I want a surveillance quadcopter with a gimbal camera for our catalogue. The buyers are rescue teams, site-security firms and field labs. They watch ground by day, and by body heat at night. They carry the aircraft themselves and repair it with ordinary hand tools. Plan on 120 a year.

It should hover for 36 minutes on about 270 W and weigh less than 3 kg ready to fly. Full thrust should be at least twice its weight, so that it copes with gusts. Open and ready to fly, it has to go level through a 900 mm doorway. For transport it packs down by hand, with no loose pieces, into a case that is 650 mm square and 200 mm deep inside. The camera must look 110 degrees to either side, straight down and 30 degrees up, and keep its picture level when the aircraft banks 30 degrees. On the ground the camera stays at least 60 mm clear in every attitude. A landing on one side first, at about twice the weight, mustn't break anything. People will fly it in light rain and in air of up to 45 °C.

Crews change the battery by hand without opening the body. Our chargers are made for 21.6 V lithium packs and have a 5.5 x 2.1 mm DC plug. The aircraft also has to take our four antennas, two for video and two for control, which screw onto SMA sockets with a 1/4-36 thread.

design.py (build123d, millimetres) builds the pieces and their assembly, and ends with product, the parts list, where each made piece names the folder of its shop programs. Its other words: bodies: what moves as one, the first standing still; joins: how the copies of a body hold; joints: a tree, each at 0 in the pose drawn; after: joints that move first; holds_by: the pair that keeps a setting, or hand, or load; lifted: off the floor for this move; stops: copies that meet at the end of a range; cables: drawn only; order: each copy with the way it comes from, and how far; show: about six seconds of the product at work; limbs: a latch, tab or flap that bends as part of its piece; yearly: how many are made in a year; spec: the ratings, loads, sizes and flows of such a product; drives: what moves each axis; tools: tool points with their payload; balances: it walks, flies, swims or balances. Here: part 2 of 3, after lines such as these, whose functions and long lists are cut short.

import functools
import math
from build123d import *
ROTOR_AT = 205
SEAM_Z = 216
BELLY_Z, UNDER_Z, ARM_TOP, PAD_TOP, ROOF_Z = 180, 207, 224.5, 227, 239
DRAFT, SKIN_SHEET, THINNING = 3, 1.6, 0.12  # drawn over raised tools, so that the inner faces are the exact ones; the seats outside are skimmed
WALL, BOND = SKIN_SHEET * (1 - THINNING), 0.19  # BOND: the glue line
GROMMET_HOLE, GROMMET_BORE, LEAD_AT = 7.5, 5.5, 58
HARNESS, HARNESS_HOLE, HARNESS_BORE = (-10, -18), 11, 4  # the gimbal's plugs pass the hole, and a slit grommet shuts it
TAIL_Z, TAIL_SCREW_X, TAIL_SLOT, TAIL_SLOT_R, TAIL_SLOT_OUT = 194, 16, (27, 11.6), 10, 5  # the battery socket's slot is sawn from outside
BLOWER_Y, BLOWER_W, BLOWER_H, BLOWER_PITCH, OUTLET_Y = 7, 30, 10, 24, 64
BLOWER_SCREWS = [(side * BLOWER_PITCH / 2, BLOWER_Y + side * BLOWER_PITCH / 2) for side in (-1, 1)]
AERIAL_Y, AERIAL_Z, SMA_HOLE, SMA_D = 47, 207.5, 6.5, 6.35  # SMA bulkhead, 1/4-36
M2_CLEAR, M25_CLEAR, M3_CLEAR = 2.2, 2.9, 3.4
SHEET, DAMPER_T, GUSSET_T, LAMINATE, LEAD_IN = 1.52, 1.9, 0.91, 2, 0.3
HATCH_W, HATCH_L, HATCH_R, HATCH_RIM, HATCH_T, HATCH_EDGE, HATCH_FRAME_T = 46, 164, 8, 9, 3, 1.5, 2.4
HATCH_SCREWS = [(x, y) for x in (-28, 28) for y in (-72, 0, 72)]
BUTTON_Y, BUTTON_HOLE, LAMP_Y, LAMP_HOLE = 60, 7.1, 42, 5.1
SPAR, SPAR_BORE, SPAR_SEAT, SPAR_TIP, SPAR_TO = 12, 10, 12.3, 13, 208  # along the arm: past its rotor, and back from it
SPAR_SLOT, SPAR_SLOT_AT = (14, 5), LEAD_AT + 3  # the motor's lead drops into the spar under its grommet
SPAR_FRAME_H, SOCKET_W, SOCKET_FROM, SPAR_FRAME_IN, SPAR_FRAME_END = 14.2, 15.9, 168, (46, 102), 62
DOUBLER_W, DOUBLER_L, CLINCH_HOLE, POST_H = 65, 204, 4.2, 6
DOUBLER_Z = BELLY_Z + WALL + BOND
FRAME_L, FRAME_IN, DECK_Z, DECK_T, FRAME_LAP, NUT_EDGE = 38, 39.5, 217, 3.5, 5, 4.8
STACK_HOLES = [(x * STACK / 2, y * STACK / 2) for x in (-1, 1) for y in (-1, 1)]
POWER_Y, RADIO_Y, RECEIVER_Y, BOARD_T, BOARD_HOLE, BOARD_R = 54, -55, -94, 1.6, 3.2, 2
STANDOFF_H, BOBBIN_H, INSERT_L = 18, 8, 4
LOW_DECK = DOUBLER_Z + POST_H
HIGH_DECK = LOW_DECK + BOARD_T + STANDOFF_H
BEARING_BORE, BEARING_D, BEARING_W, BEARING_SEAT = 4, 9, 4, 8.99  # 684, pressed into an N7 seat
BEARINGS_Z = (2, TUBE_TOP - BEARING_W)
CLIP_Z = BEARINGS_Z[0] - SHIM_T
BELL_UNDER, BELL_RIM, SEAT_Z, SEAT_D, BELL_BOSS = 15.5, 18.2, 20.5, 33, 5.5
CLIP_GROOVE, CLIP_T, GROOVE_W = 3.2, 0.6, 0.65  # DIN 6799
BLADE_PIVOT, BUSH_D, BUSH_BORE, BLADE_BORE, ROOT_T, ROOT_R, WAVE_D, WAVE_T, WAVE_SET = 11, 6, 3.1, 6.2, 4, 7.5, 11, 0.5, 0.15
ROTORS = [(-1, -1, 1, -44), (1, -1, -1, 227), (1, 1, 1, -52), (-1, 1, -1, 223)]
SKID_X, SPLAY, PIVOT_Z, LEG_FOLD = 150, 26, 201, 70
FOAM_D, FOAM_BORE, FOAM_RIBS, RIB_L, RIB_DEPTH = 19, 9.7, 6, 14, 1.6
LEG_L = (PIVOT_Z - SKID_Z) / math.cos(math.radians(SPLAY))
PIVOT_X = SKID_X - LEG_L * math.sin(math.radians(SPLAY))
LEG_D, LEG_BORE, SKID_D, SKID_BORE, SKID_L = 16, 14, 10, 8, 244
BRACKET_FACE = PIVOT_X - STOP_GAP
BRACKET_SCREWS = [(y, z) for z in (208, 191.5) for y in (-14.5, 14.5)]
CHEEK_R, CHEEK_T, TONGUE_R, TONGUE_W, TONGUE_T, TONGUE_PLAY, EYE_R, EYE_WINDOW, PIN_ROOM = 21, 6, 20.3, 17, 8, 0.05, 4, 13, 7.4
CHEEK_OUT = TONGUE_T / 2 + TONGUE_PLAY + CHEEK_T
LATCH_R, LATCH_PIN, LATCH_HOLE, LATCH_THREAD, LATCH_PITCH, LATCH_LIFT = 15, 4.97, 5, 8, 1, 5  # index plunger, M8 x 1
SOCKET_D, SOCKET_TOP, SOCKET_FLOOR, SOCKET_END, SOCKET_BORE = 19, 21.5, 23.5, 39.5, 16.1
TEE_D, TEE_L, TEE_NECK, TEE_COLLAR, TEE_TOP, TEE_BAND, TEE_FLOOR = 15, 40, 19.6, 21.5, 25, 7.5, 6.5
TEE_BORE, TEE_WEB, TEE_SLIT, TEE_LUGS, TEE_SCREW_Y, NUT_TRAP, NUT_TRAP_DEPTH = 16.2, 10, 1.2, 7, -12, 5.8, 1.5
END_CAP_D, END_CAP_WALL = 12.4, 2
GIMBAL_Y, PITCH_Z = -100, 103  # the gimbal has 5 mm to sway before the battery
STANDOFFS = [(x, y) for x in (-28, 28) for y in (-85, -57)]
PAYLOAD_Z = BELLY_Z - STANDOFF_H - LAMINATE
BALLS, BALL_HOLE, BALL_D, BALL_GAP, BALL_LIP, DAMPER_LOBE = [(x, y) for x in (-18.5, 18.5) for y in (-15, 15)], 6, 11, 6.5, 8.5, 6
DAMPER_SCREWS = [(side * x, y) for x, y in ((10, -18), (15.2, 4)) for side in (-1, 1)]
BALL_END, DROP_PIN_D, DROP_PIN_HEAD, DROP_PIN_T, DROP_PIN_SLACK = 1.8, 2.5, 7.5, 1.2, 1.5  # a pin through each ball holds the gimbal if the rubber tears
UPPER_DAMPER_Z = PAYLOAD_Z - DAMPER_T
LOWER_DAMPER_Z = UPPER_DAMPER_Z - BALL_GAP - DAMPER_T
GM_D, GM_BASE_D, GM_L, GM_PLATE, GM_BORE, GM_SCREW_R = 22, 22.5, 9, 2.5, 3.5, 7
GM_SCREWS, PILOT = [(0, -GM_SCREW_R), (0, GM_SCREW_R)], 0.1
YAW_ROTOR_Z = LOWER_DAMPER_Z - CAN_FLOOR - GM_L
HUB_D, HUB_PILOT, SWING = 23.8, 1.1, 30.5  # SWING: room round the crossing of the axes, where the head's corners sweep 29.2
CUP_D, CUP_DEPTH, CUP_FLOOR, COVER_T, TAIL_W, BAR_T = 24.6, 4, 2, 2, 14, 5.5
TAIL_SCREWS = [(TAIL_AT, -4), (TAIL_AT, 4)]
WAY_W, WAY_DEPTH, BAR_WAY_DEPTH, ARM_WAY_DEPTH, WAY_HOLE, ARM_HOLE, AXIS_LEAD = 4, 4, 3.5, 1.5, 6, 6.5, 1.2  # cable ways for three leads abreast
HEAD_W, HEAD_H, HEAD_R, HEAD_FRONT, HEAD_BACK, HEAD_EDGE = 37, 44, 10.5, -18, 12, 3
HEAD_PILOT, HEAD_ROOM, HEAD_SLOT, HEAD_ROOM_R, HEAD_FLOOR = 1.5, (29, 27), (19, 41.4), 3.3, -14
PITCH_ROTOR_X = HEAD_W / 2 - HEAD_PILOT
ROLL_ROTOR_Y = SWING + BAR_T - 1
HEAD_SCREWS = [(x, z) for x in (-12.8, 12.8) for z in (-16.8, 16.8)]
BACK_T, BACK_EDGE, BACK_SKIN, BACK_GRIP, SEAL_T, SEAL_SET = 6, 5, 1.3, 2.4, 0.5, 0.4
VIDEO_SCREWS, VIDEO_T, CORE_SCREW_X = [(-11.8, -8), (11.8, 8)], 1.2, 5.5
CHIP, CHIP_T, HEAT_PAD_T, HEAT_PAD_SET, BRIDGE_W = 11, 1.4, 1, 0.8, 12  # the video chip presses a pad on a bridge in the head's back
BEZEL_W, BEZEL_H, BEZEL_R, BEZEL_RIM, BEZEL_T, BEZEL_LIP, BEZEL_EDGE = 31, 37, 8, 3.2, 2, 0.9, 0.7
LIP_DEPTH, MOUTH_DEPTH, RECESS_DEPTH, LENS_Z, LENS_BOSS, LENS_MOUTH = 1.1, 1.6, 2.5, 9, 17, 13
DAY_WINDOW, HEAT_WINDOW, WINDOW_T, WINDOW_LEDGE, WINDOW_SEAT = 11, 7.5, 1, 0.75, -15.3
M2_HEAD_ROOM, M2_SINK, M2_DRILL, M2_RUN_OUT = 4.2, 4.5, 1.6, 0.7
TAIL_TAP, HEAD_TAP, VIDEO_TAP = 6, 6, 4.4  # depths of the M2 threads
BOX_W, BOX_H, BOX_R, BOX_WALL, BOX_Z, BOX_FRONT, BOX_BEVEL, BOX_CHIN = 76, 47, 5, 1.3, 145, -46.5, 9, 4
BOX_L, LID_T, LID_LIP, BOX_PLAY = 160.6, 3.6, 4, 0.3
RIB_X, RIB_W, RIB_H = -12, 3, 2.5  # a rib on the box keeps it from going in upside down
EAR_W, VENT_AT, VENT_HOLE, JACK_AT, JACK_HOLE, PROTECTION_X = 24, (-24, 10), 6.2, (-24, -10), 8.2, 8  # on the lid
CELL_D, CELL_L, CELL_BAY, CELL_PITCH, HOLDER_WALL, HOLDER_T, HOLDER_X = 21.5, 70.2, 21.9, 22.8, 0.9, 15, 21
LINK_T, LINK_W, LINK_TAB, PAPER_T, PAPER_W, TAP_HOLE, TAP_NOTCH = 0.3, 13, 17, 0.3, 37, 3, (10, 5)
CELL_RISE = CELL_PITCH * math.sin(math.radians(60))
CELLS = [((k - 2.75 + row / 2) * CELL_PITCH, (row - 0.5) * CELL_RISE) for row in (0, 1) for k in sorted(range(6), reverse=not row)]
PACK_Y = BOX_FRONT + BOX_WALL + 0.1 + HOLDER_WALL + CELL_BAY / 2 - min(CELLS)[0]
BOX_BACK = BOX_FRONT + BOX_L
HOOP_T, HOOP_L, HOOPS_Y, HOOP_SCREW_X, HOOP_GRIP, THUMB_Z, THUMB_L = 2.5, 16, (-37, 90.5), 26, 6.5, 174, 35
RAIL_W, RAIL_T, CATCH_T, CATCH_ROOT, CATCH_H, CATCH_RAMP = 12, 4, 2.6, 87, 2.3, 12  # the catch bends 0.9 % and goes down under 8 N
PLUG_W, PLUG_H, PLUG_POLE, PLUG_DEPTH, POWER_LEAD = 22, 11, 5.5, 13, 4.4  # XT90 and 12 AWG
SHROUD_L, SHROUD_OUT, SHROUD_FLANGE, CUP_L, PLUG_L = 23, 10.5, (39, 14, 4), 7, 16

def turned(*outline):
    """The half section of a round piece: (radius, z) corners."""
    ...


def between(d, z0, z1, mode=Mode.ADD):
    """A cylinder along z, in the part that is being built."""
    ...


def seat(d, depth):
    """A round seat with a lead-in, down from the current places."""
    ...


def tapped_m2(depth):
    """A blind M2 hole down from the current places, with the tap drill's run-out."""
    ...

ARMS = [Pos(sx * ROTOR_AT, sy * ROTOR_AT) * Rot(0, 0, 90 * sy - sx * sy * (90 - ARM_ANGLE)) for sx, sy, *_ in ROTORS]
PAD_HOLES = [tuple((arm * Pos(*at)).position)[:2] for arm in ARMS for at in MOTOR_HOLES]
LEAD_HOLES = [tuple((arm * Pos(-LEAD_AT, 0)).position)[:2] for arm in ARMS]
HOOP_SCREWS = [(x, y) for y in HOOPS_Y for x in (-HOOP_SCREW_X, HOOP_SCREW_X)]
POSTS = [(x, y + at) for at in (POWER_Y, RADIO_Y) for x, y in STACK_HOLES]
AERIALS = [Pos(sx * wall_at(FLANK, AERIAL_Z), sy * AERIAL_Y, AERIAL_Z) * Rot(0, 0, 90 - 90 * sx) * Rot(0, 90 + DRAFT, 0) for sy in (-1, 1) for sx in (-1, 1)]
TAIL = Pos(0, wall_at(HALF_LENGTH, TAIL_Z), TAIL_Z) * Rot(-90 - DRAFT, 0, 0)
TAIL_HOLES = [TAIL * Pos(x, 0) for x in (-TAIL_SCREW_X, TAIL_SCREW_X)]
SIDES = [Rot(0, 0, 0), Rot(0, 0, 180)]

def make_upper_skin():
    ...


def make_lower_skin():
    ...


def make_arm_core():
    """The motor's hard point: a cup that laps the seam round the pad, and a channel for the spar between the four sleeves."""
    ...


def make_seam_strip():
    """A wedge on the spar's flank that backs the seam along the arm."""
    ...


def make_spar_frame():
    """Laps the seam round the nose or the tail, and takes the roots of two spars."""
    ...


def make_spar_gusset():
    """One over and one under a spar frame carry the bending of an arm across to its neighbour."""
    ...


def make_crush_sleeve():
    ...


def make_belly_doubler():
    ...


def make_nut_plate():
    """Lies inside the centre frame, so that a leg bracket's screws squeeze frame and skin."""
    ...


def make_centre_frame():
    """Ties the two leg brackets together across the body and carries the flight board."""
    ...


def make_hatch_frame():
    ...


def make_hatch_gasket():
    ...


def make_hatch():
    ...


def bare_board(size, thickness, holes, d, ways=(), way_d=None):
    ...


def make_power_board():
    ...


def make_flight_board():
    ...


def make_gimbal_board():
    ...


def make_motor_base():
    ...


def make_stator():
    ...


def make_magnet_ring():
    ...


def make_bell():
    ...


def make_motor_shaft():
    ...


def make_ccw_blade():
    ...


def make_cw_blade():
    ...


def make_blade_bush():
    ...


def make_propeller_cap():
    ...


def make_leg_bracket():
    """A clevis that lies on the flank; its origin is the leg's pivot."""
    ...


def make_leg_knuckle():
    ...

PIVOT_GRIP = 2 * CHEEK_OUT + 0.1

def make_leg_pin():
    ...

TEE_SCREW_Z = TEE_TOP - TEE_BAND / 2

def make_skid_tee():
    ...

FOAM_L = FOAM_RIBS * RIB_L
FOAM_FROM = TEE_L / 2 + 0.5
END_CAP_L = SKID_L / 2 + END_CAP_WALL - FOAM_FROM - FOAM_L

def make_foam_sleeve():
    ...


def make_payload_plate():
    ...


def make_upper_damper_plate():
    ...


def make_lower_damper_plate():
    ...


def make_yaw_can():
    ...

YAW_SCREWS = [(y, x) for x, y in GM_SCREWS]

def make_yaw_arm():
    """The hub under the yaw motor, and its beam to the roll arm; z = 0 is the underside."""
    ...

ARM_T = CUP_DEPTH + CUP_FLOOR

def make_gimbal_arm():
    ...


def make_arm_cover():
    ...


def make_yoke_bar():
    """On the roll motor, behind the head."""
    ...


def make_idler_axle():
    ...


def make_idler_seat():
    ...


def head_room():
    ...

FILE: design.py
def bezel_ring(inset):
    with BuildSketch() as ring:
        RectangleRounded(BEZEL_W - 2 * inset, BEZEL_H - 2 * inset, BEZEL_R - inset)
    return ring.sketch


def across(y):
    """The plane at that y, facing the nose."""
    return Plane.XZ.offset(-y)


RECESS_INSET = BEZEL_RIM - BEZEL_LIP - PILOT / 2
LENSES = [(LENS_Z, DAY_WINDOW), (-LENS_Z, HEAT_WINDOW)]


def lens_recess():
    """A figure of eight stands round the two lenses."""
    with BuildSketch() as recess:
        add(bezel_ring(RECESS_INSET))
        with Locations(*[(0, z) for z, _ in LENSES]):
            Circle(LENS_BOSS / 2, mode=Mode.SUBTRACT)
        Rectangle(LENS_BOSS - 3, 2 * LENS_Z, mode=Mode.SUBTRACT)
        offset(amount=-1.25)
        offset(amount=1.25)
    return recess.sketch


def back_room():
    with BuildSketch() as room:
        RectangleRounded(HEAD_SLOT[0], HEAD_SLOT[1] - 5, HEAD_ROOM_R)
    return room.sketch


def back_pockets():
    """The room behind the video board, on both sides of the bridge."""
    depth = (HEAD_SLOT[1] - 5 - BRIDGE_W) / 2
    with BuildSketch() as pockets:
        with GridLocations(1, BRIDGE_W + depth, 1, 2):
            RectangleRounded(HEAD_SLOT[0], depth, HEAD_ROOM_R)
    return pockets.sketch


def make_camera_head():
    with BuildPart() as head:
        with BuildSketch(across(HEAD_BACK)):
            RectangleRounded(HEAD_W, HEAD_H, HEAD_R)
        extrude(amount=HEAD_BACK - HEAD_FRONT)
        fillet(head.edges().group_by(Axis.Y)[0], HEAD_EDGE)
        with BuildSketch(across(HEAD_BACK)):
            add(head_room())
        extrude(amount=HEAD_BACK - HEAD_FLOOR, mode=Mode.SUBTRACT)
        with BuildSketch(across(HEAD_FRONT)):
            add(bezel_ring(RECESS_INSET))
        extrude(amount=-LIP_DEPTH, mode=Mode.SUBTRACT)
        with BuildSketch(across(HEAD_FRONT)):
            add(lens_recess())
        extrude(amount=-RECESS_DEPTH, mode=Mode.SUBTRACT)
        for z, d in LENSES:
            with Locations(across(HEAD_FRONT) * Pos(0, z)):
                Hole(LENS_MOUTH / 2, MOUTH_DEPTH)
                CounterBoreHole(d / 2 - WINDOW_LEDGE, (d + PILOT) / 2, WINDOW_SEAT - HEAD_FRONT, 10)
        for way in (-1, 1):
            with Locations(Pos(way * HEAD_W / 2, 0, 0) * Rot(0, 90 * way, 0)):
                seat(GM_D + PILOT, HEAD_PILOT)
                with Locations(*YAW_SCREWS):  # the driver reaches the motor's screws from the idler's side
                    Hole((M2_CLEAR if way > 0 else M2_HEAD_ROOM) / 2, 6)
                with Locations(*([(0, 0)] if way > 0 else GM_SCREWS)):
                    Hole(ARM_HOLE / 2 if way > 0 else 1, 6)
        with Locations(*[Pos(x, HEAD_BACK, z) * Rot(-90, 0, 0) for x, z in HEAD_SCREWS]):
            tapped_m2(HEAD_TAP)
    return head.part


def make_head_back():
    """y = 0 lies on the seal.."""
    with BuildPart() as back:
        with BuildSketch(across(BACK_T)):
            RectangleRounded(HEAD_W, HEAD_H, HEAD_R)
        extrude(amount=BACK_T)
        fillet(back.edges().group_by(Axis.Y)[-1], BACK_EDGE)
        for room, depth in ((back_room(), CHIP_T + HEAT_PAD_SET), (back_pockets(), BACK_T - BACK_SKIN)):
            with BuildSketch(across(depth)):
                add(room)
            extrude(amount=BACK_T, mode=Mode.SUBTRACT)
        with Locations(*[Pos(x, BACK_T, z) * Rot(-90, 0, 0) for x, z in HEAD_SCREWS]):
            CounterBoreHole(M2_CLEAR / 2, M2_HEAD_ROOM / 2, BACK_T - BACK_GRIP)
        with Locations(*[Plane.XZ * Pos(x, z) for x, z in VIDEO_SCREWS]):
            tapped_m2(VIDEO_TAP)
    return back.part


def make_head_seal():
    with BuildPart() as seal:
        with BuildSketch():
            RectangleRounded(HEAD_W, HEAD_H, HEAD_R)
            add(head_room(), mode=Mode.SUBTRACT)
            with Locations(*HEAD_SCREWS):
                Circle(M2_CLEAR / 2, mode=Mode.SUBTRACT)
        extrude(amount=SEAL_T)
    return seal.part


def make_bezel():
    with BuildPart() as bezel:
        extrude(bezel_ring(0), amount=BEZEL_T)
        extrude(bezel_ring(BEZEL_RIM - BEZEL_LIP), amount=-BEZEL_LIP)
        extrude(bezel_ring(BEZEL_RIM), amount=BEZEL_T, both=True, mode=Mode.SUBTRACT)
        chamfer(bezel.edges().group_by(Axis.Z)[-1], BEZEL_EDGE)
    return bezel.part


# ======== Battery

def box_section(grow):
    with BuildSketch() as section:
        RectangleRounded(BOX_W + 2 * grow, BOX_H + 2 * grow, BOX_R + grow)
    return section.sketch


def box_body(inset):
    """Along z from the front face; y is up. The two bevels lead it into the hoops."""
    with BuildPart() as body:
        with BuildSketch(Plane.XY.offset(inset)):
            add(box_section(-inset))
        extrude(amount=BOX_L - inset)
        if not inset:
            with Locations((RIB_X, BOX_H / 2)):
                Box(RIB_W, 2 * RIB_H, HOOPS_Y[1] + HOOP_L / 2 - BOX_FRONT, align=(Align.CENTER, Align.CENTER, Align.MIN))
        for side, bevel in ((1, BOX_BEVEL), (-1, BOX_CHIN)):
            split(bisect_by=Plane((0, side * (BOX_H / 2 - bevel - inset * math.sqrt(2)), 0), z_dir=(0, -side, 1)), keep=Keep.TOP)
    return body.part


def make_battery_box():
    with BuildPart() as box:
        add(box_body(0))
        chamfer(box.edges().group_by(Axis.Z)[0].filter_by(Axis.Y), 0.8)
        add(box_body(BOX_WALL), mode=Mode.SUBTRACT)
    return box.part


LID_BOSS = BOX_BACK - HOOPS_Y[1] - HOOP_L / 2


def make_battery_lid():
    """z = 0 lies on the box's mouth, where it is glued all round."""
    ear = THUMB_Z - BOX_Z
    with BuildPart() as lid:
        with BuildSketch():
            add(box_section(0))
            with Locations((0, ear - 5)):
                RectangleRounded(EAR_W, 20, 5)
        extrude(amount=LID_T)
        chamfer(lid.edges().group_by(Axis.Z)[-1], 0.5)
        with BuildSketch():
            add(box_section(-BOX_WALL - 0.15))
            add(box_section(-BOX_WALL - 1.5), mode=Mode.SUBTRACT)
        extrude(amount=-LID_LIP)
        with Locations((0, ear)):
            between(9, -LID_BOSS, 0)
        with Locations((0, ear, LID_T)):  # the thumb screw's thread stays behind an insert, which keeps it in the lid
            CounterBoreHole(M3_CLEAR / 2, 2, INSERT_L)
        for places, d in (([VENT_AT], VENT_HOLE), ([JACK_AT], JACK_HOLE), ([(-PLUG_POLE, 0), (PLUG_POLE, 0)], POWER_LEAD + 0.4)):
            with Locations(*places):
                Hole(d / 2)
    return lid.part


def make_cell_holder():
    """A honeycomb with walls of two beads; air passes in its corners."""
    with BuildSketch() as bays:
        with Locations(*CELLS):
            RegularPolygon(CELL_BAY / 2, 6, major_radius=False, rotation=30)
        Rectangle(BOX_L, CELL_RISE + CELL_BAY, mode=Mode.INTERSECT)
    with BuildPart() as holder:
        with BuildSketch():
            with Locations(*CELLS):
                RegularPolygon(CELL_BAY / 2 + HOLDER_WALL, 6, major_radius=False, rotation=30)
            Rectangle(BOX_L, BOX_H - 2 * BOX_WALL - 0.5, mode=Mode.INTERSECT)
            add(bays.sketch, mode=Mode.SUBTRACT)
        extrude(amount=HOLDER_T / 2, both=True)
    return holder.part


def make_cell_link():
    """Joins the front pairs of the two rows in series."""
    x, y = CELL_PITCH / 4, CELL_RISE / 2
    with BuildPart() as link:
        with BuildSketch():
            Polygon((-3 * x, -y), (x, -y), (3 * x, y), (-x, y), align=None)
            offset(amount=LINK_W / 2)
        extrude(amount=LINK_T / 2, both=True)
    return link.part


def make_row_link():
    with BuildPart() as link:  # joins two pairs of one row in series
        with BuildSketch():
            SlotCenterToCenter(3 * CELL_PITCH, LINK_W)
        extrude(amount=LINK_T / 2, both=True)
    return link.part


def make_end_link():
    with BuildPart() as link:  # a pole of the pack, with a tab behind the last cell for its lead
        with BuildSketch():
            SlotCenterToCenter(CELL_PITCH, LINK_W)
            RectangleRounded(CELL_PITCH / 2 + LINK_TAB, LINK_W, 2, align=(Align.MIN, Align.CENTER))
        extrude(amount=LINK_T / 2, both=True)
    return link.part


def cells_middle(first, count):
    """The middle of so many cells, in the pack's frame."""
    return tuple(sum(along) / count for along in zip(*CELLS[first:first + count]))


TAPS = [cells_middle(*cells) for cells in ((0, 2), (2, 2), (4, 4), (8, 2), (10, 2))]
PAPER_FROM, PAPER_TO = min(CELLS)[0] - LINK_W / 2 - 1.5, max(CELLS)[0] + LINK_TAB + 0.3


def make_link_cover():
    """Fish paper over the links of one side."""
    with BuildPart() as cover:
        with BuildSketch():
            with Locations((PAPER_FROM, 0)):
                RectangleRounded(PAPER_TO - PAPER_FROM, PAPER_W, 3, align=(Align.MIN, Align.CENTER))
            with Locations(*TAPS):
                Circle(TAP_HOLE / 2, mode=Mode.SUBTRACT)
            with Locations((PAPER_TO, 0)):
                SlotOverall(2 * TAP_NOTCH[0], TAP_NOTCH[1], mode=Mode.SUBTRACT)
        extrude(amount=PAPER_T / 2, both=True)
    return cover.part


def make_battery_hoop():
    """About the box's middle, z along the box and y up."""
    top, inner = BELLY_Z - BOX_Z, BOX_H / 2 + BOX_PLAY
    grooves = [((RIB_X, inner), RIB_W + 1, RIB_H), ((0, -inner), RAIL_W + BOX_PLAY, RAIL_T)]  # for the box's rib and for the rail
    with BuildPart() as hoop:
        with BuildSketch():
            add(box_section(BOX_PLAY + HOOP_T))
            for x, w in ((-HOOP_SCREW_X, 12), (0, 9), (HOOP_SCREW_X, 12)):
                with Locations((x, top if x else top - 1.5)):
                    Rectangle(w, top - inner, align=(Align.CENTER, Align.MAX))
            for at, w, h in grooves:
                with Locations(at):
                    RectangleRounded(w + 2 * HOOP_T, 2 * (h + HOOP_T), HOOP_T)
            for at, w, h in grooves:
                with Locations(at):
                    Rectangle(w, 2 * h, mode=Mode.SUBTRACT)
            add(box_section(BOX_PLAY), mode=Mode.SUBTRACT)
        extrude(amount=HOOP_L / 2, both=True)
        with Locations(*[Pos(x, top - HOOP_GRIP) * Rot(90, 0, 0) for x in (-HOOP_SCREW_X, HOOP_SCREW_X)]):
            Hole(M3_CLEAR / 2)
            between(7.5, 0, 2 * top, Mode.SUBTRACT)
        with Locations(Pos(0, THUMB_Z - BOX_Z, -HOOP_L / 2) * Rot(180, 0, 0)):  # the screw draws the insert against a shoulder
            CounterBoreHole(M3_CLEAR / 2, 2, INSERT_L + 0.6)
    return hoop.part


RAIL_Z, CATCH_Y = BOX_Z - BOX_H / 2 - BOX_PLAY, BOX_BACK + LID_T + BOX_PLAY


def make_battery_rail():
    """Carries the box's nose from hoop to hoop, and ends in a sprung catch behind the lid."""
    front, toe, low = HOOPS_Y[0] - HOOP_L / 2, HOOPS_Y[1] - HOOP_L / 2, -RAIL_T - HOOP_T
    with BuildPart() as rail:
        with BuildSketch(Plane.YZ):
            Polygon((front, 0), (front, -RAIL_T), (toe - 5.5, -RAIL_T), (toe - 3, low), (toe, low), (toe, -RAIL_T), (CATCH_ROOT - 1, -RAIL_T), (CATCH_ROOT + 2, -CATCH_T),
                    (CATCH_Y + CATCH_RAMP, -CATCH_T), (CATCH_Y + CATCH_RAMP, -1), (CATCH_Y + 1.5, CATCH_H), (CATCH_Y, CATCH_H), (CATCH_Y, 0), align=None)
        extrude(amount=RAIL_W / 2, both=True)
    return rail.part


# ======== Bought parts

def make_screw(d, length, head, high, kind="button"):
    r, top = d / 2, head / 2
    crown = {"button": [(r, 0), (top, 0), (top, 0.15 * high), (0.9 * top, 0.42 * high), (0.68 * top, 0.78 * high), (0.4 * top, high), (0, high)],
             "cap": [(r, 0), (top, 0), (top, 0.9 * high), (top - 0.15, high), (0, high)],
             "sunk": [(r, -high), (top, 0), (0, 0)]}[kind]
    face = crown[-1][1]
    with BuildPart() as screw:
        revolve(turned((0, -length), (0.76 * r, -length), (r, 0.12 * d - length), *crown), Axis.Z)
        with BuildSketch(Plane.XY.offset(face)):
            RegularPolygon(0.33 * d, 6, major_radius=False)
        extrude(amount=-0.55 * high, mode=Mode.SUBTRACT)
    return screw.part


def make_ring(outside, bore, z0, z1):
    """Washers, spacers, inserts, tubes and the rings of bearings."""
    with BuildPart() as ring:
        between(outside, z0, z1)
        Hole(bore / 2)
    return ring.part


def make_nut(d, flats, high):
    with BuildPart() as nut:
        with BuildSketch():
            RegularPolygon(flats / 2, 6, major_radius=False)
            Circle(d / 2, mode=Mode.SUBTRACT)
        extrude(amount=high)
    return nut.part


def make_lock_nut():
    with BuildPart() as nut:
        add(make_nut(3, 5.5, 2.4))
        add(make_ring(5.2, 3, 2.4, 4))
    return nut.part


def make_spar():
    with BuildPart() as spar:
        with BuildSketch(Plane.YZ.offset(-SPAR_TO)):
            RectangleRounded(SPAR, SPAR, 1)
            Rectangle(SPAR_BORE, SPAR_BORE, mode=Mode.SUBTRACT)
        extrude(amount=SPAR_TO + SPAR_TIP)
        with BuildSketch():
            with Locations((-SPAR_SLOT_AT, 0)):
                SlotOverall(*SPAR_SLOT)
        extrude(amount=SPAR, mode=Mode.SUBTRACT)
    return spar.part


def make_blower():
    """It draws from below and blows toward -y."""
    with BuildPart() as blower:
        with BuildSketch():
            RectangleRounded(BLOWER_W, BLOWER_W, 3)
        extrude(amount=BLOWER_H)
        with BuildSketch(Plane.XY.offset(1)):
            Circle(BLOWER_W / 2 - 1.5)
            with Locations((3, -BLOWER_W / 2)):
                Rectangle(BLOWER_W - 10, BLOWER_W)
        extrude(amount=BLOWER_H - 2, mode=Mode.SUBTRACT)
        between(BLOWER_W - 9, 0, 1, Mode.SUBTRACT)
        between(12, 0.5, BLOWER_H - 1)
        with BuildSketch(Plane.XY.offset(2)):
            with PolarLocations(9, 15):
                Rectangle(7, 0.6, rotation=20)
        extrude(amount=BLOWER_H - 3.5)
        with Locations(*[(x, y - BLOWER_Y) for x, y in BLOWER_SCREWS]):
            Hole(0.85)
    return blower.part


def make_wave_washer():
    """Bowed: its middle bears on the cap, and its two tips press on the blade."""
    tip = WAVE_D / 2 + 0.1
    with BuildPart() as washer:
        with BuildSketch(Plane.XZ):
            with BuildLine():
                for under in (0, 0.15):
                    ThreePointArc((-tip, -WAVE_SET + 0.15 - under), (0, WAVE_T - under), (tip, -WAVE_SET + 0.15 - under))
                for x in (-tip, tip):
                    Line((x, -WAVE_SET), (x, 0.15 - WAVE_SET))
            make_face()
        extrude(amount=tip, both=True)
        between(WAVE_D, -1, 1, Mode.INTERSECT)
        Hole(BLADE_BORE / 2)
    return washer.part


def make_clinch_nut():
    with BuildPart() as nut:
        revolve(turned((1.5, -0.9), (CLINCH_HOLE / 2, -0.9), (CLINCH_HOLE / 2, 0), (3.15, 0), (3.15, 1.5), (1.5, 1.5)), Axis.Z)
    return nut.part


def make_clip():
    with BuildPart() as clip:
        between(7, 0, CLIP_T)
        Hole(CLIP_GROOVE / 2)
        with BuildSketch():
            Polygon((0, -1.4), (2, -1.4), (4, -2), (4, 2), (2, 1.4), (0, 1.4), align=None)
        extrude(amount=CLIP_T, mode=Mode.SUBTRACT)
    return clip.part


def make_standoff():
    with BuildPart() as standoff:
        with BuildSketch():
            RegularPolygon(2.5, 6, major_radius=False)
        extrude(amount=STANDOFF_H)
        between(3, -5.5, 0)
        between(3, STANDOFF_H - 7, STANDOFF_H, Mode.SUBTRACT)
    return standoff.part


def make_bobbin():
    with BuildPart() as bobbin:
        revolve(turned((0, -INSERT_L), (1.5, -INSERT_L), (1.5, 0), (3.3, 0), (3.3, BOBBIN_H), (1.5, BOBBIN_H), (1.5, BOBBIN_H - 5.2), (0, BOBBIN_H - 5.2)), Axis.Z)
    return bobbin.part


def make_grommet(hole, inside):
    bore, neck, lip = inside / 2, hole / 2, hole / 2 + 0.9
    with BuildPart() as grommet:
        revolve(turned((bore, -WALL - 0.9), (neck, -WALL - 0.9), (lip, -WALL), (neck, -WALL), (neck, 0), (lip, 0), (lip - 0.4, 0.9), (bore, 0.9)), Axis.Z)
    return grommet.part


def make_damper_ball():
    neck, lip, half = BALL_HOLE / 2, BALL_LIP / 2, BALL_GAP / 2
    with BuildPart() as ball:
        with BuildSketch(Plane.XZ):
            with BuildLine():
                ThreePointArc((lip - 0.3, half), (BALL_D / 2, 0), (lip - 0.3, -half))
                ThreePointArc((1.8, half - 0.5), (BALL_D / 2 - 1.4, 0), (1.8, 0.5 - half))
                for way in (-1, 1):
                    Polyline(*[(r, way * z) for r, z in ((lip - 0.3, half), (neck, half), (neck, half + DAMPER_T), (lip, half + DAMPER_T), (lip, half + DAMPER_T + 0.8),
                                                         (neck, half + DAMPER_T + BALL_END), (1.8, half + DAMPER_T + BALL_END), (1.8, half - 0.5))])
            make_face()
        revolve(axis=Axis.Z)
    return ball.part


BALL_TOP = BALL_GAP / 2 + DAMPER_T + BALL_END


def make_drop_pin():
    """About its ball's middle; its retainer lies on the ball."""
    under = -BALL_TOP - DROP_PIN_SLACK
    with BuildPart() as pin:
        between(DROP_PIN_HEAD, under - DROP_PIN_T, under)
        between(DROP_PIN_D, under, BALL_TOP + DROP_PIN_T + 1)
        chamfer(pin.edges().group_by(Axis.Z)[0] + pin.edges().group_by(Axis.Z)[-1], 0.5)
    return pin.part


def make_end_cap():
    with BuildPart() as cap:
        between(END_CAP_D, 0, END_CAP_L)
        fillet(cap.edges().group_by(Axis.Z)[-1], 3.5)
        between(FOAM_BORE, 0, END_CAP_L - END_CAP_WALL, Mode.SUBTRACT)
    return cap.part


def make_latch_body():
    """Screwed down on its shoulder, it ends flush with the fork."""
    with BuildPart() as body:
        between(LATCH_THREAD, -CHEEK_T, 0)
        with BuildSketch():
            RegularPolygon(5, 6, major_radius=False)
        extrude(amount=4)
        between(8, 4, 10.5)
        Hole(LATCH_HOLE / 2)
        between(6.2, 2, 3 + LATCH_LIFT, Mode.SUBTRACT)
    return body.part


def make_latch_pin():
    with BuildPart() as pin:
        tip, r = -CHEEK_T - LATCH_LIFT + 0.35, LATCH_PIN / 2
        revolve(turned((0, tip), (r - 0.3, tip), (r, tip + 0.3), (r, 2), (3, 2), (3, 3), (r, 3), (r, 10.5), (4, 10.5), (4, 15), (6, 16.5), (6, 19.5), (5, 20.5), (0, 20.5)), Axis.Z)
    return pin.part


def make_gimbal_rotor():
    with BuildPart() as rotor:
        revolve(turned((GM_BORE / 2, 0), (GM_D / 2 - 0.3, 0), (GM_D / 2, 0.3), (GM_D / 2, GM_L - GM_PLATE - 0.2), (9.7, GM_L - GM_PLATE - 0.2), (9.7, GM_PLATE),
                       (2.5, GM_PLATE), (2.5, GM_L - 0.3), (GM_BORE / 2, GM_L - 0.3)), Axis.Z)
        with Locations(*GM_SCREWS):
            Hole(1)
    return rotor.part


def make_gimbal_stator():
    with BuildPart() as stator:
        between(GM_BASE_D, GM_L - GM_PLATE, GM_L)
        chamfer(stator.edges().group_by(Axis.Z)[-1], 0.3)
        with Locations(*GM_SCREWS):
            Hole(1)
        between(9, GM_PLATE + 0.1, GM_L - GM_PLATE)
        with BuildSketch(Plane.XY.offset(GM_PLATE + 0.6)):
            with PolarLocations(6.7, 12, 15):
                Rectangle(5.2, 2)
        extrude(amount=GM_L - 2 * GM_PLATE - 1.2)
        Hole(2.53)
    return stator.part


def make_camera_core(window):
    """z = 0 lies on the video board; the lens looks along +z."""
    length = HEAD_BACK + SEAL_SET - VIDEO_T - HEAD_FLOOR
    with BuildPart() as core:
        with BuildSketch():
            RectangleRounded(17, 17, 1.5)
        extrude(amount=length - 9)
        between(13, length - 9, length - 0.3)
        between(window - 2, length - 0.3, length + 0.9)
        with Locations((-CORE_SCREW_X, 0), (CORE_SCREW_X, 0)):
            between(2, 0, 4.5, Mode.SUBTRACT)
    return core.part


def make_window(d):
    with BuildPart() as window:
        between(d, 0, WINDOW_T)
    return window.part


CORE_SCREWS = [(x, z) for z, _ in LENSES for x in (-CORE_SCREW_X, CORE_SCREW_X)]


def make_video_board():
    with BuildPart() as board:
        with BuildSketch():
            add(head_room())
            offset(amount=-0.4)
            with Locations(*VIDEO_SCREWS, *CORE_SCREWS):
                Circle(M2_CLEAR / 2, mode=Mode.SUBTRACT)
        extrude(amount=VIDEO_T)
        Box(CHIP, CHIP, CHIP_T, align=(Align.CENTER, Align.CENTER, Align.MAX))
    return board.part


def make_heat_pad():
    with BuildPart() as pad:
        with Locations((0, 0, -CHIP_T)):
            Box(CHIP, CHIP, HEAT_PAD_T, align=(Align.CENTER, Align.CENTER, Align.MAX))
    return pad.part


def make_speed_controller():
    with BuildPart() as board:
        add(bare_board((44, 44), BOARD_T, STACK_HOLES, BOARD_HOLE))
        with BuildSketch(Plane.XY.offset(BOARD_T)):  # finned spreader over the 24 transistors
            Rectangle(38, 20)
            Rectangle(20, 36)
        extrude(amount=2.5)
        with Locations((0, 0, BOARD_T + 3.5)):
            with GridLocations(3.6, 1, 6, 1):
                Box(1.2, 36, 2)
    return board.part


def make_radio():
    with BuildPart() as radio:
        add(bare_board((44, 58), BOARD_T, STACK_HOLES, BOARD_HOLE))
        with BuildSketch(Plane.XY.offset(BOARD_T)):
            Rectangle(21, 52)
            Rectangle(40, 20)
        extrude(amount=10)
    return radio.part


def make_receiver():
    with BuildPart() as receiver:
        Box(30, 24, 4, align=(Align.CENTER, Align.CENTER, Align.MIN))
        with BuildSketch(Plane.XY.offset(4)):
            RectangleRounded(22, 22, 2)
        extrude(amount=4)
    return receiver.part


SMA_SEAT = -WALL - SEAL_SET


def make_sma_socket():
    with BuildPart() as socket:
        with BuildSketch(Plane.XY.offset(SMA_SEAT)):
            RegularPolygon(4, 6, major_radius=False)
        extrude(amount=-2)
        between(3.5, -WALL - 6, SMA_SEAT - 2)
        between(SMA_D, SMA_SEAT, 7)
    return socket.part


ELBOW_AT, ELBOW = 13, 7


def make_antenna_plug():
    with BuildPart() as plug:
        with BuildSketch(Plane.XY.offset(2.5)):
            RegularPolygon(3.9, 6, major_radius=False)
        extrude(amount=5.5)
        between(5, 8, ELBOW_AT)
        with Locations((1, 0, ELBOW_AT)):
            Box(ELBOW, ELBOW, ELBOW + 0.5)
        fillet(plug.edges().filter_by(Axis.X).filter_by(lambda e: e.center().Z > 9 and e.length > ELBOW - 0.1), 0.8)
        between(SMA_D, 2.5, 7.2, Mode.SUBTRACT)
    return plug.part


def make_whip(d, length, splay):
    """Hangs from the plug's elbow, in the plug's frame."""
    with BuildPart() as whip:
        with Locations(Pos(1 + ELBOW / 2, 0, ELBOW_AT) * Rot(0, 90, 0)):
            Cone(d / 2 - 1.2, d / 2 - 0.4, 3.5, align=(Align.CENTER, Align.CENTER, Align.MIN))
        with Locations(Pos(3.5 + ELBOW / 2, 0, ELBOW_AT) * Rot(0, 90 - DRAFT - splay, 0)):
            Cone(d / 2, d / 2 - 0.5, length - 2.5, align=(Align.CENTER, Align.CENTER, Align.MIN))
        fillet(whip.edges().filter_by(GeomType.CIRCLE).sort_by(Axis.X)[-1], d / 4)
    return whip.part


def make_button():
    with BuildPart() as button:
        between(9.5, -14, -HATCH_T)
        between(7, -HATCH_T, 3)
        between(4, 3, 8)
        Box(6, 0.6, 19.1, align=(Align.CENTER, Align.CENTER, Align.MAX))
    return button.part


def make_lamp():
    with BuildPart() as lamp:
        between(5, 0, 8.6)
        fillet(lamp.edges().group_by(Axis.Z)[-1], 2.4)
        between(5.8, 0, 1)
        Box(3, 0.5, 4, align=(Align.CENTER, Align.CENTER, Align.MAX))
    return lamp.part


def make_vent():
    with BuildPart() as vent:
        revolve(turned((1.5, -5), (3, -5), (3, 0), (5.5, 0), (5.5, 1.5), (4.5, 2.5), (0, 2.5), (0, 1.5), (1.5, 1.5)), Axis.Z)
    return vent.part


def make_cell():
    with BuildPart() as cell:
        between(CELL_D, -CELL_L / 2, CELL_L / 2 - 0.4)
        chamfer(cell.edges().filter_by(GeomType.CIRCLE), 0.6)
        between(9, 0, CELL_L / 2)
    return cell.part


def make_protection_board():
    with BuildPart() as board:
        Box(44, 28, 1.6, align=(Align.CENTER, Align.CENTER, Align.MAX))
        with Locations((0, 0, -2.4)):
            with GridLocations(9, 1, 4, 1):
                Box(6, 5, 1.6)
    return board.part


def make_charge_socket():
    with BuildPart() as socket:
        revolve(turned((0, -13), (3.25, -13), (3.25, -8), (4, -8), (4, 0), (5, 0), (5, 2), (2.8, 2), (2.8, -7), (1, -7), (1, 0.5), (0, 0.5)), Axis.Z)
    return socket.part


POLES_AT = [(-PLUG_POLE, 0), (PLUG_POLE, 0)]

def make_battery_socket():
    """The shrouded half with the pins, on the aircraft; z = 0 is the outside of the tail."""
    with BuildPart() as socket:
        with BuildSketch(Plane.XY.offset(SHROUD_OUT)):
            RectangleRounded(PLUG_W, PLUG_H, 1)
        extrude(amount=-SHROUD_L)
        with BuildSketch(Plane.XY.offset(-WALL)):
            RectangleRounded(*SHROUD_FLANGE[:2], 3)
            with GridLocations(2 * TAIL_SCREW_X, 1, 2, 1):
                Circle(1.5, mode=Mode.SUBTRACT)
        extrude(amount=-SHROUD_FLANGE[2])
        with BuildSketch(Plane.XY.offset(SHROUD_OUT)):
            RectangleRounded(PLUG_W - 2.4, PLUG_H - 2.4, 1)
        extrude(amount=-PLUG_DEPTH, mode=Mode.SUBTRACT)
        with Locations(*POLES_AT):
            between(4.5, SHROUD_OUT - SHROUD_L - CUP_L, SHROUD_OUT - 3)
    return socket.part


def make_battery_plug():
    """The half with the sleeves, on the pack's leads, so that no live pin is bare."""
    with BuildPart() as plug:
        with BuildSketch(Plane.XY.offset(SHROUD_OUT)):
            RectangleRounded(PLUG_W - 2.4, PLUG_H - 2.4, 1)
            with Locations(*POLES_AT):
                Circle(4.5 / 2, mode=Mode.SUBTRACT)
        extrude(amount=-PLUG_DEPTH)
        with BuildSketch(Plane.XY.offset(SHROUD_OUT)):
            RectangleRounded(PLUG_W, PLUG_H, 2)
        extrude(amount=PLUG_L)
    return plug.part


def make_thumb_screw():
    with BuildPart() as screw:
        between(3, -THUMB_L, 6 - THUMB_L)
        between(2.3, 6 - THUMB_L, 0)
        between(6, 0, 4)
        between(11, 4, 7.5)
        with Locations((0, 0, 6)):
            with PolarLocations(5.8, 16):
                Cylinder(0.7, 4, mode=Mode.SUBTRACT)
    return screw.part


# ======== Places

FLIP = Rot(180, 0, 0)
TO_X, TO_NOSE, TO_TAIL = Rot(0, 90, 0), Rot(90, 0, 0), Rot(-90, 0, 0)
MOTORS = [arm * Pos(0, 0, PAD_TOP) for arm in ARMS]
SPINNERS = [Pos(sx * ROTOR_AT, sy * ROTOR_AT, PAD_TOP) * Rot(0, 0, heading) for sx, sy, _, heading in ROTORS]
BLADES = [spinner * Rot(0, 0, turn) * Pos(BLADE_PIVOT, 0, SEAT_Z) for spinner in SPINNERS for turn in (0, 180)]
HANDS = [hand for _, _, hand, _ in ROTORS for _ in range(2)]
BEARINGS = [motor * Pos(0, 0, z) for motor in MOTORS for z in BEARINGS_Z]
HATCH_TOP = ROOF_Z + HATCH_T
GUSSETS_Z = (SEAM_Z - SPAR_FRAME_H / 2 - GUSSET_T, SEAM_Z + SPAR_FRAME_H / 2)
RECEIVER_Z = GUSSETS_Z[1] + GUSSET_T
NUT_PLATES = [side * Plane((FRAME_IN - SHEET, 0, 0), x_dir=(0, 1, 0), z_dir=(1, 0, 0)).location for side in SIDES]
PIVOTS = [Pos(way * PIVOT_X, 0, PIVOT_Z) for way in (1, -1)]
LEGS = [pivot * Rot(0, -way * SPLAY, 0) for pivot, way in zip(PIVOTS, (1, -1))]
FEET = [leg * Pos(0, 0, -LEG_L) for leg in LEGS]
LATCHES = [pivot * Pos(way * LATCH_R, CHEEK_OUT, 0) * TO_TAIL for pivot, way in zip(PIVOTS, (1, -1))]
MOUNT = Pos(0, GIMBAL_Y, 0)
BALL_PLACES = [MOUNT * Pos(x, y, UPPER_DAMPER_Z - BALL_GAP / 2) for x, y in BALLS]
HEAD = Pos(0, GIMBAL_Y, PITCH_Z)
# Motor axes of the gimbal, from each rotor's face, with x along the arm's tail
YAW_AXIS = MOUNT * Pos(0, 0, YAW_ROTOR_Z)
ROLL_AXIS = HEAD * Plane((0, ROLL_ROTOR_Y, 0), x_dir=(0, 0, 1), z_dir=(0, 1, 0)).location
PITCH_AXIS, IDLER_AXIS = (HEAD * Plane((way * PITCH_ROTOR_X, 0, 0), x_dir=(0, 1, 0), z_dir=(way, 0, 0)).location for way in (1, -1))
QUARTER = Rot(0, 0, 90)
CUPS = [axis * Pos(0, 0, GM_L - CUP_DEPTH) for axis in (ROLL_AXIS, PITCH_AXIS, IDLER_AXIS)]
ROTOR_FACES = [YAW_AXIS * QUARTER, ROLL_AXIS * QUARTER, PITCH_AXIS]
BACK = HEAD * Pos(0, HEAD_BACK + SEAL_SET, 0)
VIDEO = BACK * TO_NOSE
ALONG_BOX = Plane((0, 0, BOX_Z), x_dir=(-1, 0, 0), z_dir=(0, 1, 0)).location
LID = Pos(0, BOX_BACK, 0) * ALONG_BOX
PACK = Plane.YZ.location * Pos(PACK_Y, BOX_Z)
LINK_X = (CELL_L + LINK_T) / 2
CELL_PLACES = [PACK * Pos(x, y) * Rot(180 * (k // 2 % 2), 0, 0) for k, (x, y) in enumerate(CELLS)]  # the plus pole along z
LINK_PLACES = [PACK * Pos(*cells_middle(2 * k, 4), LINK_X * (-1) ** k) for k in range(5)]
POLE_PLACES = [PACK * Pos(*cells_middle(k, 2), -LINK_X) for k in (0, 10)]
EAR = LID * Pos(0, THUMB_Z - BOX_Z, LID_T)


if __name__ == "__main__":
    arm_core, crush_sleeve, motor_base, stator, magnet_ring, bell = make_arm_core(), make_crush_sleeve(), make_motor_base(), make_stator(), make_magnet_ring(), make_bell()
    motor_shaft, ccw_blade, cw_blade, blade_bush, propeller_cap = make_motor_shaft(), make_ccw_blade(), make_cw_blade(), make_blade_bush(), make_propeller_cap()
    leg_bracket, leg_knuckle, leg_pin, skid_tee, foam_sleeve = make_leg_bracket(), make_leg_knuckle(), make_leg_pin(), make_skid_tee(), make_foam_sleeve()
    gimbal_arm, arm_cover, cell_holder, row_link, end_link, battery_hoop = make_gimbal_arm(), make_arm_cover(), make_cell_holder(), make_row_link(), make_end_link(), make_battery_hoop()
    m3 = {length: make_screw(3, length, 5.7, 1.65) for length in (6, 10, 12, 20, 25)}
    tee_screw = make_screw(3, 12, 5.5, 3, "cap")
    m2_cap = {length: make_screw(2, length, 3.8, 2, "cap") for length in (5, 8)}
    m2_sunk = {length: make_screw(2, length, 4.48, 1.24, "sunk") for length in (6, 12)}
    m2_pan = make_screw(2, 6, 4, 1.6)
    hatch_screw, blower_screw = make_screw(2.5, 8, 4.7, 1.4), make_screw(2.2, 6.5, 4.2, 1.8)
    m2_nut, lock_nut, sma_nut, clinch_nut = make_nut(2, 4, 1.6), make_lock_nut(), make_nut(SMA_D, 8, 2), make_clinch_nut()
    washer, wave_washer, spacer = make_ring(7, 3.2, 0, 0.5), make_wave_washer(), make_ring(5, BOARD_HOLE, 0, STANDOFF_H)
    m3_insert, hatch_insert, post = make_ring(4, 3, -INSERT_L, 0), make_ring(3.5, 2.5, -INSERT_L, 0), make_ring(CLINCH_HOLE, 3, 0, POST_H)
    inner_ring, outer_ring = make_ring(5.6, BEARING_BORE, 0, BEARING_W), make_ring(BEARING_D, 5.7, 0, BEARING_W)
    leg_tube, skid_tube = make_ring(LEG_D, LEG_BORE, TEE_FLOOR - LEG_L, -SOCKET_FLOOR), make_ring(SKID_D, SKID_BORE, -SKID_L / 2, SKID_L / 2)
    clip, standoff, bobbin, grommet, damper_ball, end_cap, cell = make_clip(), make_standoff(), make_bobbin(), make_grommet(GROMMET_HOLE, GROMMET_BORE), make_damper_ball(), make_end_cap(), make_cell()
    latch_body, latch_pin, gimbal_stator, gimbal_rotor = make_latch_body(), make_latch_pin(), make_gimbal_stator(), make_gimbal_rotor()
    sma_socket, antenna_plug, video_whip, control_whip = make_sma_socket(), make_antenna_plug(), make_whip(9, 41, 0), make_whip(6, 38, 11)
    sma_seal, shim, cell_ring = make_ring(8.5, SMA_D, SMA_SEAT, SMA_SEAT + SEAL_T), make_ring(5.5, 4.05, CLIP_Z, BEARINGS_Z[0]), make_ring(20, 10, -0.4, -0.15)
    spar, spar_frame, spar_gusset, seam_strip, nut_plate, link_cover = make_spar(), make_spar_frame(), make_spar_gusset(), make_seam_strip(), make_nut_plate(), make_link_cover()
    drop_pin, pin_retainer = make_drop_pin(), make_ring(DROP_PIN_HEAD, DROP_PIN_D, BALL_TOP, BALL_TOP + DROP_PIN_T)
    assembly = Compound(children=[
        Pos(0, 0, SEAM_Z) * make_lower_skin(),  # Lower skin-1
        Pos(0, 0, SEAM_Z) * make_upper_skin(),  # Upper skin-1
        *[arm * Pos(0, 0, SEAM_Z) * arm_core for arm in ARMS],  # Arm core
        *[Pos(x, y, UNDER_Z) * crush_sleeve for x, y in PAD_HOLES],  # Crush sleeve
        *[side * Pos(0, 0, SEAM_Z) * spar_frame for side in SIDES[::-1]],  # Spar frame
        *[arm * Pos(0, 0, SEAM_Z) * spar for arm in ARMS],  # Spar
        *[arm * Pos(0, side * SPAR / 2, SEAM_Z) * Rot(-90 * side, 0, 0) * seam_strip for arm in ARMS for side in (-1, 1)],  # Seam strip
        *[side * Pos(0, 0, z) * spar_gusset for side in SIDES[::-1] for z in GUSSETS_Z],  # Spar gusset
        Pos(0, 0, DOUBLER_Z) * make_belly_doubler(),  # Belly doubler-1
        *[Pos(x, y, DOUBLER_Z + SHEET) * clinch_nut for x, y in STANDOFFS + HOOP_SCREWS],  # Clinch nut
        *[Pos(x, y, DOUBLER_Z) * post for x, y in POSTS],  # Board post
        Pos(0, 0, SEAM_Z) * make_centre_frame(),  # Centre frame-1
        *[at * nut_plate for at in NUT_PLATES],  # Nut plate
        *[at * Pos(y, z) * FLIP * clinch_nut for at in NUT_PLATES for y, z in BRACKET_SCREWS],  # Clinch nut
        *[Pos(x, y, DECK_Z) * m3_insert for x, y in STACK_HOLES],  # Insert
        Pos(0, HOOPS_Y[1] - HOOP_L / 2 + 0.6, THUMB_Z) * TO_NOSE * m3_insert,  # Insert-5
        EAR * m3_insert,  # Insert-6
        Pos(0, 0, ROOF_Z - WALL - BOND) * make_hatch_frame(),  # Hatch frame-1
        *[Pos(x, y, ROOF_Z - WALL - BOND) * hatch_insert for x, y in HATCH_SCREWS],  # Hatch insert
        Pos(0, 0, ROOF_Z) * make_hatch_gasket(),  # Hatch gasket-1
        Pos(0, 0, ROOF_Z) * make_hatch(),  # Hatch-1
        *[Pos(x, y, HATCH_TOP) * hatch_screw for x, y in HATCH_SCREWS],  # Hatch screw
        Pos(0, BUTTON_Y, HATCH_TOP) * make_button(),  # Safety button-1
        Pos(0, BUTTON_Y, HATCH_TOP) * make_nut(7, 10, 1.8),  # Button nut-1
        Pos(0, LAMP_Y, ROOF_Z - 1) * make_lamp(),  # Status lamp-1
        *[Pos(x, y, ARM_TOP) * grommet for x, y in LEAD_HOLES],  # Grommet
        Pos(*HARNESS, BELLY_Z) * FLIP * make_grommet(HARNESS_HOLE, HARNESS_BORE),  # Harness grommet-1
        Pos(0, BLOWER_Y, BELLY_Z + WALL) * make_blower(),  # Blower-1
        *[Pos(x, y, BELLY_Z) * FLIP * blower_screw for x, y in BLOWER_SCREWS],  # Blower screw
        TAIL * make_battery_socket(),  # Battery socket-1
        *[at * m3[6] for at in TAIL_HOLES],  # Socket screw
        Pos(0, POWER_Y, LOW_DECK) * make_speed_controller(),  # Speed controller-1
        *[Pos(x, y, LOW_DECK + BOARD_T) * spacer for x, y in POSTS[:4]],  # Spacer
        Pos(0, POWER_Y, HIGH_DECK) * make_power_board(),  # Power board-1
        *[Pos(x, y, HIGH_DECK + BOARD_T) * m3[25] for x, y in POSTS[:4]],  # Stack screw
        Pos(0, RADIO_Y, LOW_DECK) * make_radio(),  # Radio-1
        *[Pos(x, y, BELLY_Z) * FLIP * standoff for x, y in STANDOFFS],  # Standoff
        *[Pos(x, y, LOW_DECK + BOARD_T) * standoff for x, y in POSTS[4:]],  # Standoff
        Pos(0, RADIO_Y, HIGH_DECK) * make_gimbal_board(),  # Gimbal board-1
        Pos(0, RECEIVER_Y, RECEIVER_Z) * make_receiver(),  # Satellite receiver-1
        *[Pos(x, y, DECK_Z) * bobbin for x, y in STACK_HOLES],  # Soft mount
        Pos(0, 0, DECK_Z + BOBBIN_H) * make_flight_board(),  # Flight board-1
        *[Pos(x, y, HIGH_DECK + BOARD_T) * m3[6] for x, y in POSTS[4:]],  # Board screw
        *[Pos(x, y, DECK_Z + BOBBIN_H + BOARD_T) * m3[6] for x, y in STACK_HOLES],  # Board screw
        *[Pos(x, y, PAYLOAD_Z) * FLIP * m3[6] for x, y in STANDOFFS],  # Board screw
        *[at * sma_socket for at in AERIALS],  # Antenna socket
        *[at * sma_seal for at in AERIALS],  # Antenna seal
        *[at * sma_nut for at in AERIALS],  # Antenna nut
        *[at * antenna_plug for at in AERIALS],  # Antenna plug
        *[at * video_whip for at in AERIALS[:2]],  # Video antenna
        *[at * control_whip for at in AERIALS[2:]],  # Control antenna
        *[motor * motor_base for motor in MOTORS],  # Motor base
        *[motor * stator for motor in MOTORS],  # Stator
        *[at * outer_ring for at in (*BEARINGS, CUPS[2])],  # Outer ring
        *[at * inner_ring for at in (*BEARINGS, CUPS[2])],  # Inner ring
        *[spinner * magnet_ring for spinner in SPINNERS],  # Magnet ring
        *[spinner * bell for spinner in SPINNERS],  # Bell
        *[spinner * motor_shaft for spinner in SPINNERS],  # Motor shaft
        *[motor * shim for motor in MOTORS],  # Shim
        *[motor * Pos(0, 0, CLIP_Z - CLIP_T) * clip for motor in MOTORS],  # Clip
        *[Pos(x, y, UNDER_Z - 0.5) * washer for x, y in PAD_HOLES],  # Washer
        *[Pos(x, y, UNDER_Z - 0.5) * FLIP * m3[25] for x, y in PAD_HOLES],  # Motor screw
        *[at * ccw_blade for at, hand in zip(BLADES, HANDS) if hand > 0],  # CCW blade
        *[at * cw_blade for at, hand in zip(BLADES, HANDS) if hand < 0],  # CW blade
        *[at * blade_bush for at in BLADES],  # Blade bush
        *[at * Pos(0, 0, ROOT_T) * wave_washer for at in BLADES],  # Wave washer
        *[spinner * Pos(0, 0, SEAT_Z + ROOT_T + WAVE_T) * propeller_cap for spinner in SPINNERS],  # Propeller cap
        *[at * Pos(0, 0, ROOT_T + WAVE_T + SHEET) * m3[10] for at in BLADES],  # Blade screw
        *[pivot * side * leg_bracket for pivot, side in zip(PIVOTS, SIDES)],  # Leg bracket
        *[side * Pos(BRACKET_FACE, y, z) * TO_X * m3[20] for side in SIDES for y, z in BRACKET_SCREWS[:2]],  # Upper bracket screw
        *[side * Pos(BRACKET_FACE, y, z) * TO_X * m3[20] for side in SIDES for y, z in BRACKET_SCREWS[2:]],  # Lower bracket screw
        *[leg * side * leg_knuckle for leg, side in zip(LEGS, SIDES)],  # Leg knuckle
        *[pivot * Pos(0, -CHEEK_OUT, 0) * TO_NOSE * leg_pin for pivot in PIVOTS],  # Leg pin
        *[pivot * Pos(0, PIVOT_GRIP + GROOVE_W / 2 - CHEEK_OUT, 0) * side * Rot(0, 0, 180) * TO_TAIL * Pos(0, 0, -CLIP_T / 2) * clip for pivot, side in zip(PIVOTS, SIDES)],  # Clip
        *[at * latch_body for at in LATCHES],  # Latch body
        *[at * latch_pin for at in LATCHES],  # Latch pin
        *[leg * leg_tube for leg in LEGS],  # Leg tube
        *[foot * skid_tee for foot in FEET],  # Skid tee
        *[foot * side * Pos(-TEE_LUGS / 2, way * TEE_SCREW_Y, TEE_SCREW_Z) * Rot(0, -90, 0) * tee_screw for foot, side, way in zip(FEET, SIDES, (1, -1))],  # Tee screw
        *[foot * side * Pos(TEE_LUGS / 2, way * TEE_SCREW_Y, TEE_SCREW_Z) * TO_X * QUARTER * lock_nut for foot, side, way in zip(FEET, SIDES, (1, -1))],  # Tee nut
        *[foot * TO_NOSE * skid_tube for foot in FEET],  # Skid tube
        *[foot * end * Pos(0, 0, FOAM_FROM) * foam_sleeve for foot in FEET for end in (TO_NOSE, TO_TAIL)],  # Foam sleeve
        *[foot * end * Pos(0, 0, FOAM_FROM + FOAM_L) * end_cap for foot in FEET for end in (TO_NOSE, TO_TAIL)],  # End cap
        MOUNT * Pos(0, 0, PAYLOAD_Z) * make_payload_plate(),  # Payload plate-1
        MOUNT * Pos(0, 0, UPPER_DAMPER_Z) * make_upper_damper_plate(),  # Upper damper plate-1
        MOUNT * Pos(0, 0, LOWER_DAMPER_Z) * make_lower_damper_plate(),  # Lower damper plate-1
        *[at * damper_ball for at in BALL_PLACES],  # Damper ball
        *[at * drop_pin for at in BALL_PLACES],  # Drop pin
        *[at * pin_retainer for at in BALL_PLACES],  # Pin retainer
        *[MOUNT * Pos(x, y, UPPER_DAMPER_Z) * FLIP * m2_pan for x, y in DAMPER_SCREWS],  # Damper screw
        *[MOUNT * Pos(x, y, LOWER_DAMPER_Z + DAMPER_T) * m2_pan for x, y in GM_SCREWS],  # Damper screw
        *[MOUNT * Pos(x, y, PAYLOAD_Z + LAMINATE) * m2_nut for x, y in DAMPER_SCREWS],  # Damper nut
        MOUNT * Pos(0, 0, LOWER_DAMPER_Z) * make_yaw_can(),  # Yaw can-1
        *[axis * gimbal_stator for axis in (YAW_AXIS, ROLL_AXIS, PITCH_AXIS)],  # Gimbal stator
        *[face * gimbal_rotor for face in ROTOR_FACES],  # Gimbal rotor
        *[face * Pos(x, y, -GM_PLATE) * FLIP * m2_cap[5] for face in ROTOR_FACES for x, y in GM_SCREWS],  # Gimbal screw
        HEAD * Pos(0, 0, SWING) * make_yaw_arm(),  # Yaw arm-1
        *[cup * gimbal_arm for cup in CUPS],  # Gimbal arm
        *[cup * Pos(0, 0, ARM_T) * arm_cover for cup in CUPS],  # Arm cover
        *[cup * Pos(x, y, ARM_T + COVER_T) * m2_sunk[6] for cup in CUPS for x, y in GM_SCREWS],  # Cup screw
        *[cup * Pos(x, y, ARM_T + COVER_T) * m2_sunk[12] for cup in CUPS for x, y in TAIL_SCREWS],  # Tail screw
        HEAD * Pos(0, SWING, 0) * TO_TAIL * make_yoke_bar(),  # Yoke bar-1
        IDLER_AXIS * QUARTER * make_idler_axle(),  # Idler axle-1
        *[IDLER_AXIS * QUARTER * Pos(x, y, GM_PLATE) * m2_cap[5] for x, y in GM_SCREWS],  # Gimbal screw
        CUPS[2] * make_idler_seat(),  # Idler seat-1
        HEAD * make_camera_head(),  # Camera head-1
        HEAD * Pos(0, HEAD_FRONT, 0) * TO_NOSE * make_bezel(),  # Bezel-1
        HEAD * Pos(0, WINDOW_SEAT, LENS_Z) * TO_NOSE * make_window(DAY_WINDOW),  # Daylight window-1
        HEAD * Pos(0, WINDOW_SEAT, -LENS_Z) * TO_NOSE * make_window(HEAT_WINDOW),  # Thermal window-1
        HEAD * Pos(0, HEAD_BACK, 0) * TO_TAIL * make_head_seal(),  # Head seal-1
        BACK * make_head_back(),  # Head back-1
        *[BACK * Pos(x, BACK_GRIP, z) * TO_TAIL * m2_cap[8] for x, z in HEAD_SCREWS],  # Head screw
        VIDEO * make_video_board(),  # Video board-1
        VIDEO * make_heat_pad(),  # Heat pad-1
        VIDEO * Pos(0, LENS_Z, VIDEO_T) * make_camera_core(DAY_WINDOW),  # Daylight camera-1
        VIDEO * Pos(0, -LENS_Z, VIDEO_T) * make_camera_core(HEAT_WINDOW),  # Thermal camera-1
        *[VIDEO * Pos(x, y) * FLIP * m2_cap[5] for x, y in CORE_SCREWS],  # Gimbal screw
        *[VIDEO * Pos(x, y, VIDEO_T) * m2_cap[5] for x, y in VIDEO_SCREWS],  # Gimbal screw
        *[Pos(0, y, 0) * ALONG_BOX * battery_hoop for y in HOOPS_Y],  # Battery hoop
        Pos(0, 0, RAIL_Z) * make_battery_rail(),  # Battery rail-1
        *[Pos(x, y, BELLY_Z - HOOP_GRIP - 0.5) * washer for x, y in HOOP_SCREWS],  # Washer
        *[Pos(x, y, BELLY_Z - HOOP_GRIP - 0.5) * FLIP * m3[12] for x, y in HOOP_SCREWS],  # Hoop screw
        Pos(0, BOX_FRONT, 0) * ALONG_BOX * make_battery_box(),  # Battery box-1
        LID * make_battery_lid(),  # Battery lid-1
        *[PACK * Pos(0, 0, x) * cell_holder for x in (-HOLDER_X, HOLDER_X)],  # Cell holder
        *[at * cell for at in CELL_PLACES],  # Cell
        *[at * Pos(0, 0, CELL_L / 2) * cell_ring for at in CELL_PLACES],  # Pole ring
        *[LINK_PLACES[k] * row_link for k in (0, 1, 3, 4)],  # Row link
        LINK_PLACES[2] * make_cell_link(),  # Cell link-1
        *[at * end_link for at in POLE_PLACES],  # End link
        *[PACK * Pos(0, 0, side * (LINK_X + (LINK_T + PAPER_T) / 2)) * link_cover for side in (1, -1)],  # Link cover
        LID * Pos(PROTECTION_X, 0) * make_protection_board(),  # Protection board-1
        LID * Pos(*JACK_AT, LID_T) * make_charge_socket(),  # Charge socket-1
        LID * Pos(*VENT_AT, LID_T) * make_vent(),  # Vent-1
        TAIL * make_battery_plug(),  # Battery plug-1
        EAR * washer,  # Spring washer-1
        EAR * Pos(0, 0, 0.5) * make_thumb_screw(),  # Thumb screw-1
    ])


def copies(name, *numbers):
    """copies("Pin", 4) is Pin-1 to Pin-4; copies("Pin", 3, 5) is Pin-3 to Pin-5."""
    return [f"{name}-{k}" for k in range(numbers[0] if len(numbers) > 1 else 1, numbers[-1] + 1)]


def made(name, material, finish, **more):
    return {name: {"folder": name.lower().replace(" ", "_"), "material": material, "finish": finish, **more}}


def bought(name, what, finish=None, material=None, grams=None, **more):
    return {name: {"bought": what, **{k: v for k, v in dict(finish=finish, material=material, grams=grams).items() if v}, **more}}


def thread(d, pitch, z0, z1, male=False, at=(0, 0)):
    return {"male": male, "d": d, "pitch": pitch, "from": [*at, z0], "to": [*at, z1]}


def spot(place, x=0, y=0, z=0):
    return tuple((place * Pos(x, y, z)).position)


def way(place, x=0, y=0, z=1):
    return tuple(Vector(spot(place, x, y, z)) - place.position)


def put(names, side=None, travel=30, **more):
    return {"put": [names] if isinstance(names, str) else names, **({"from": side, "travel": travel} if side else {}), **more}


def group(name, side, travel, *steps):
    return [{"group": name, "steps": list(steps)}, put("@" + name, side, travel)]
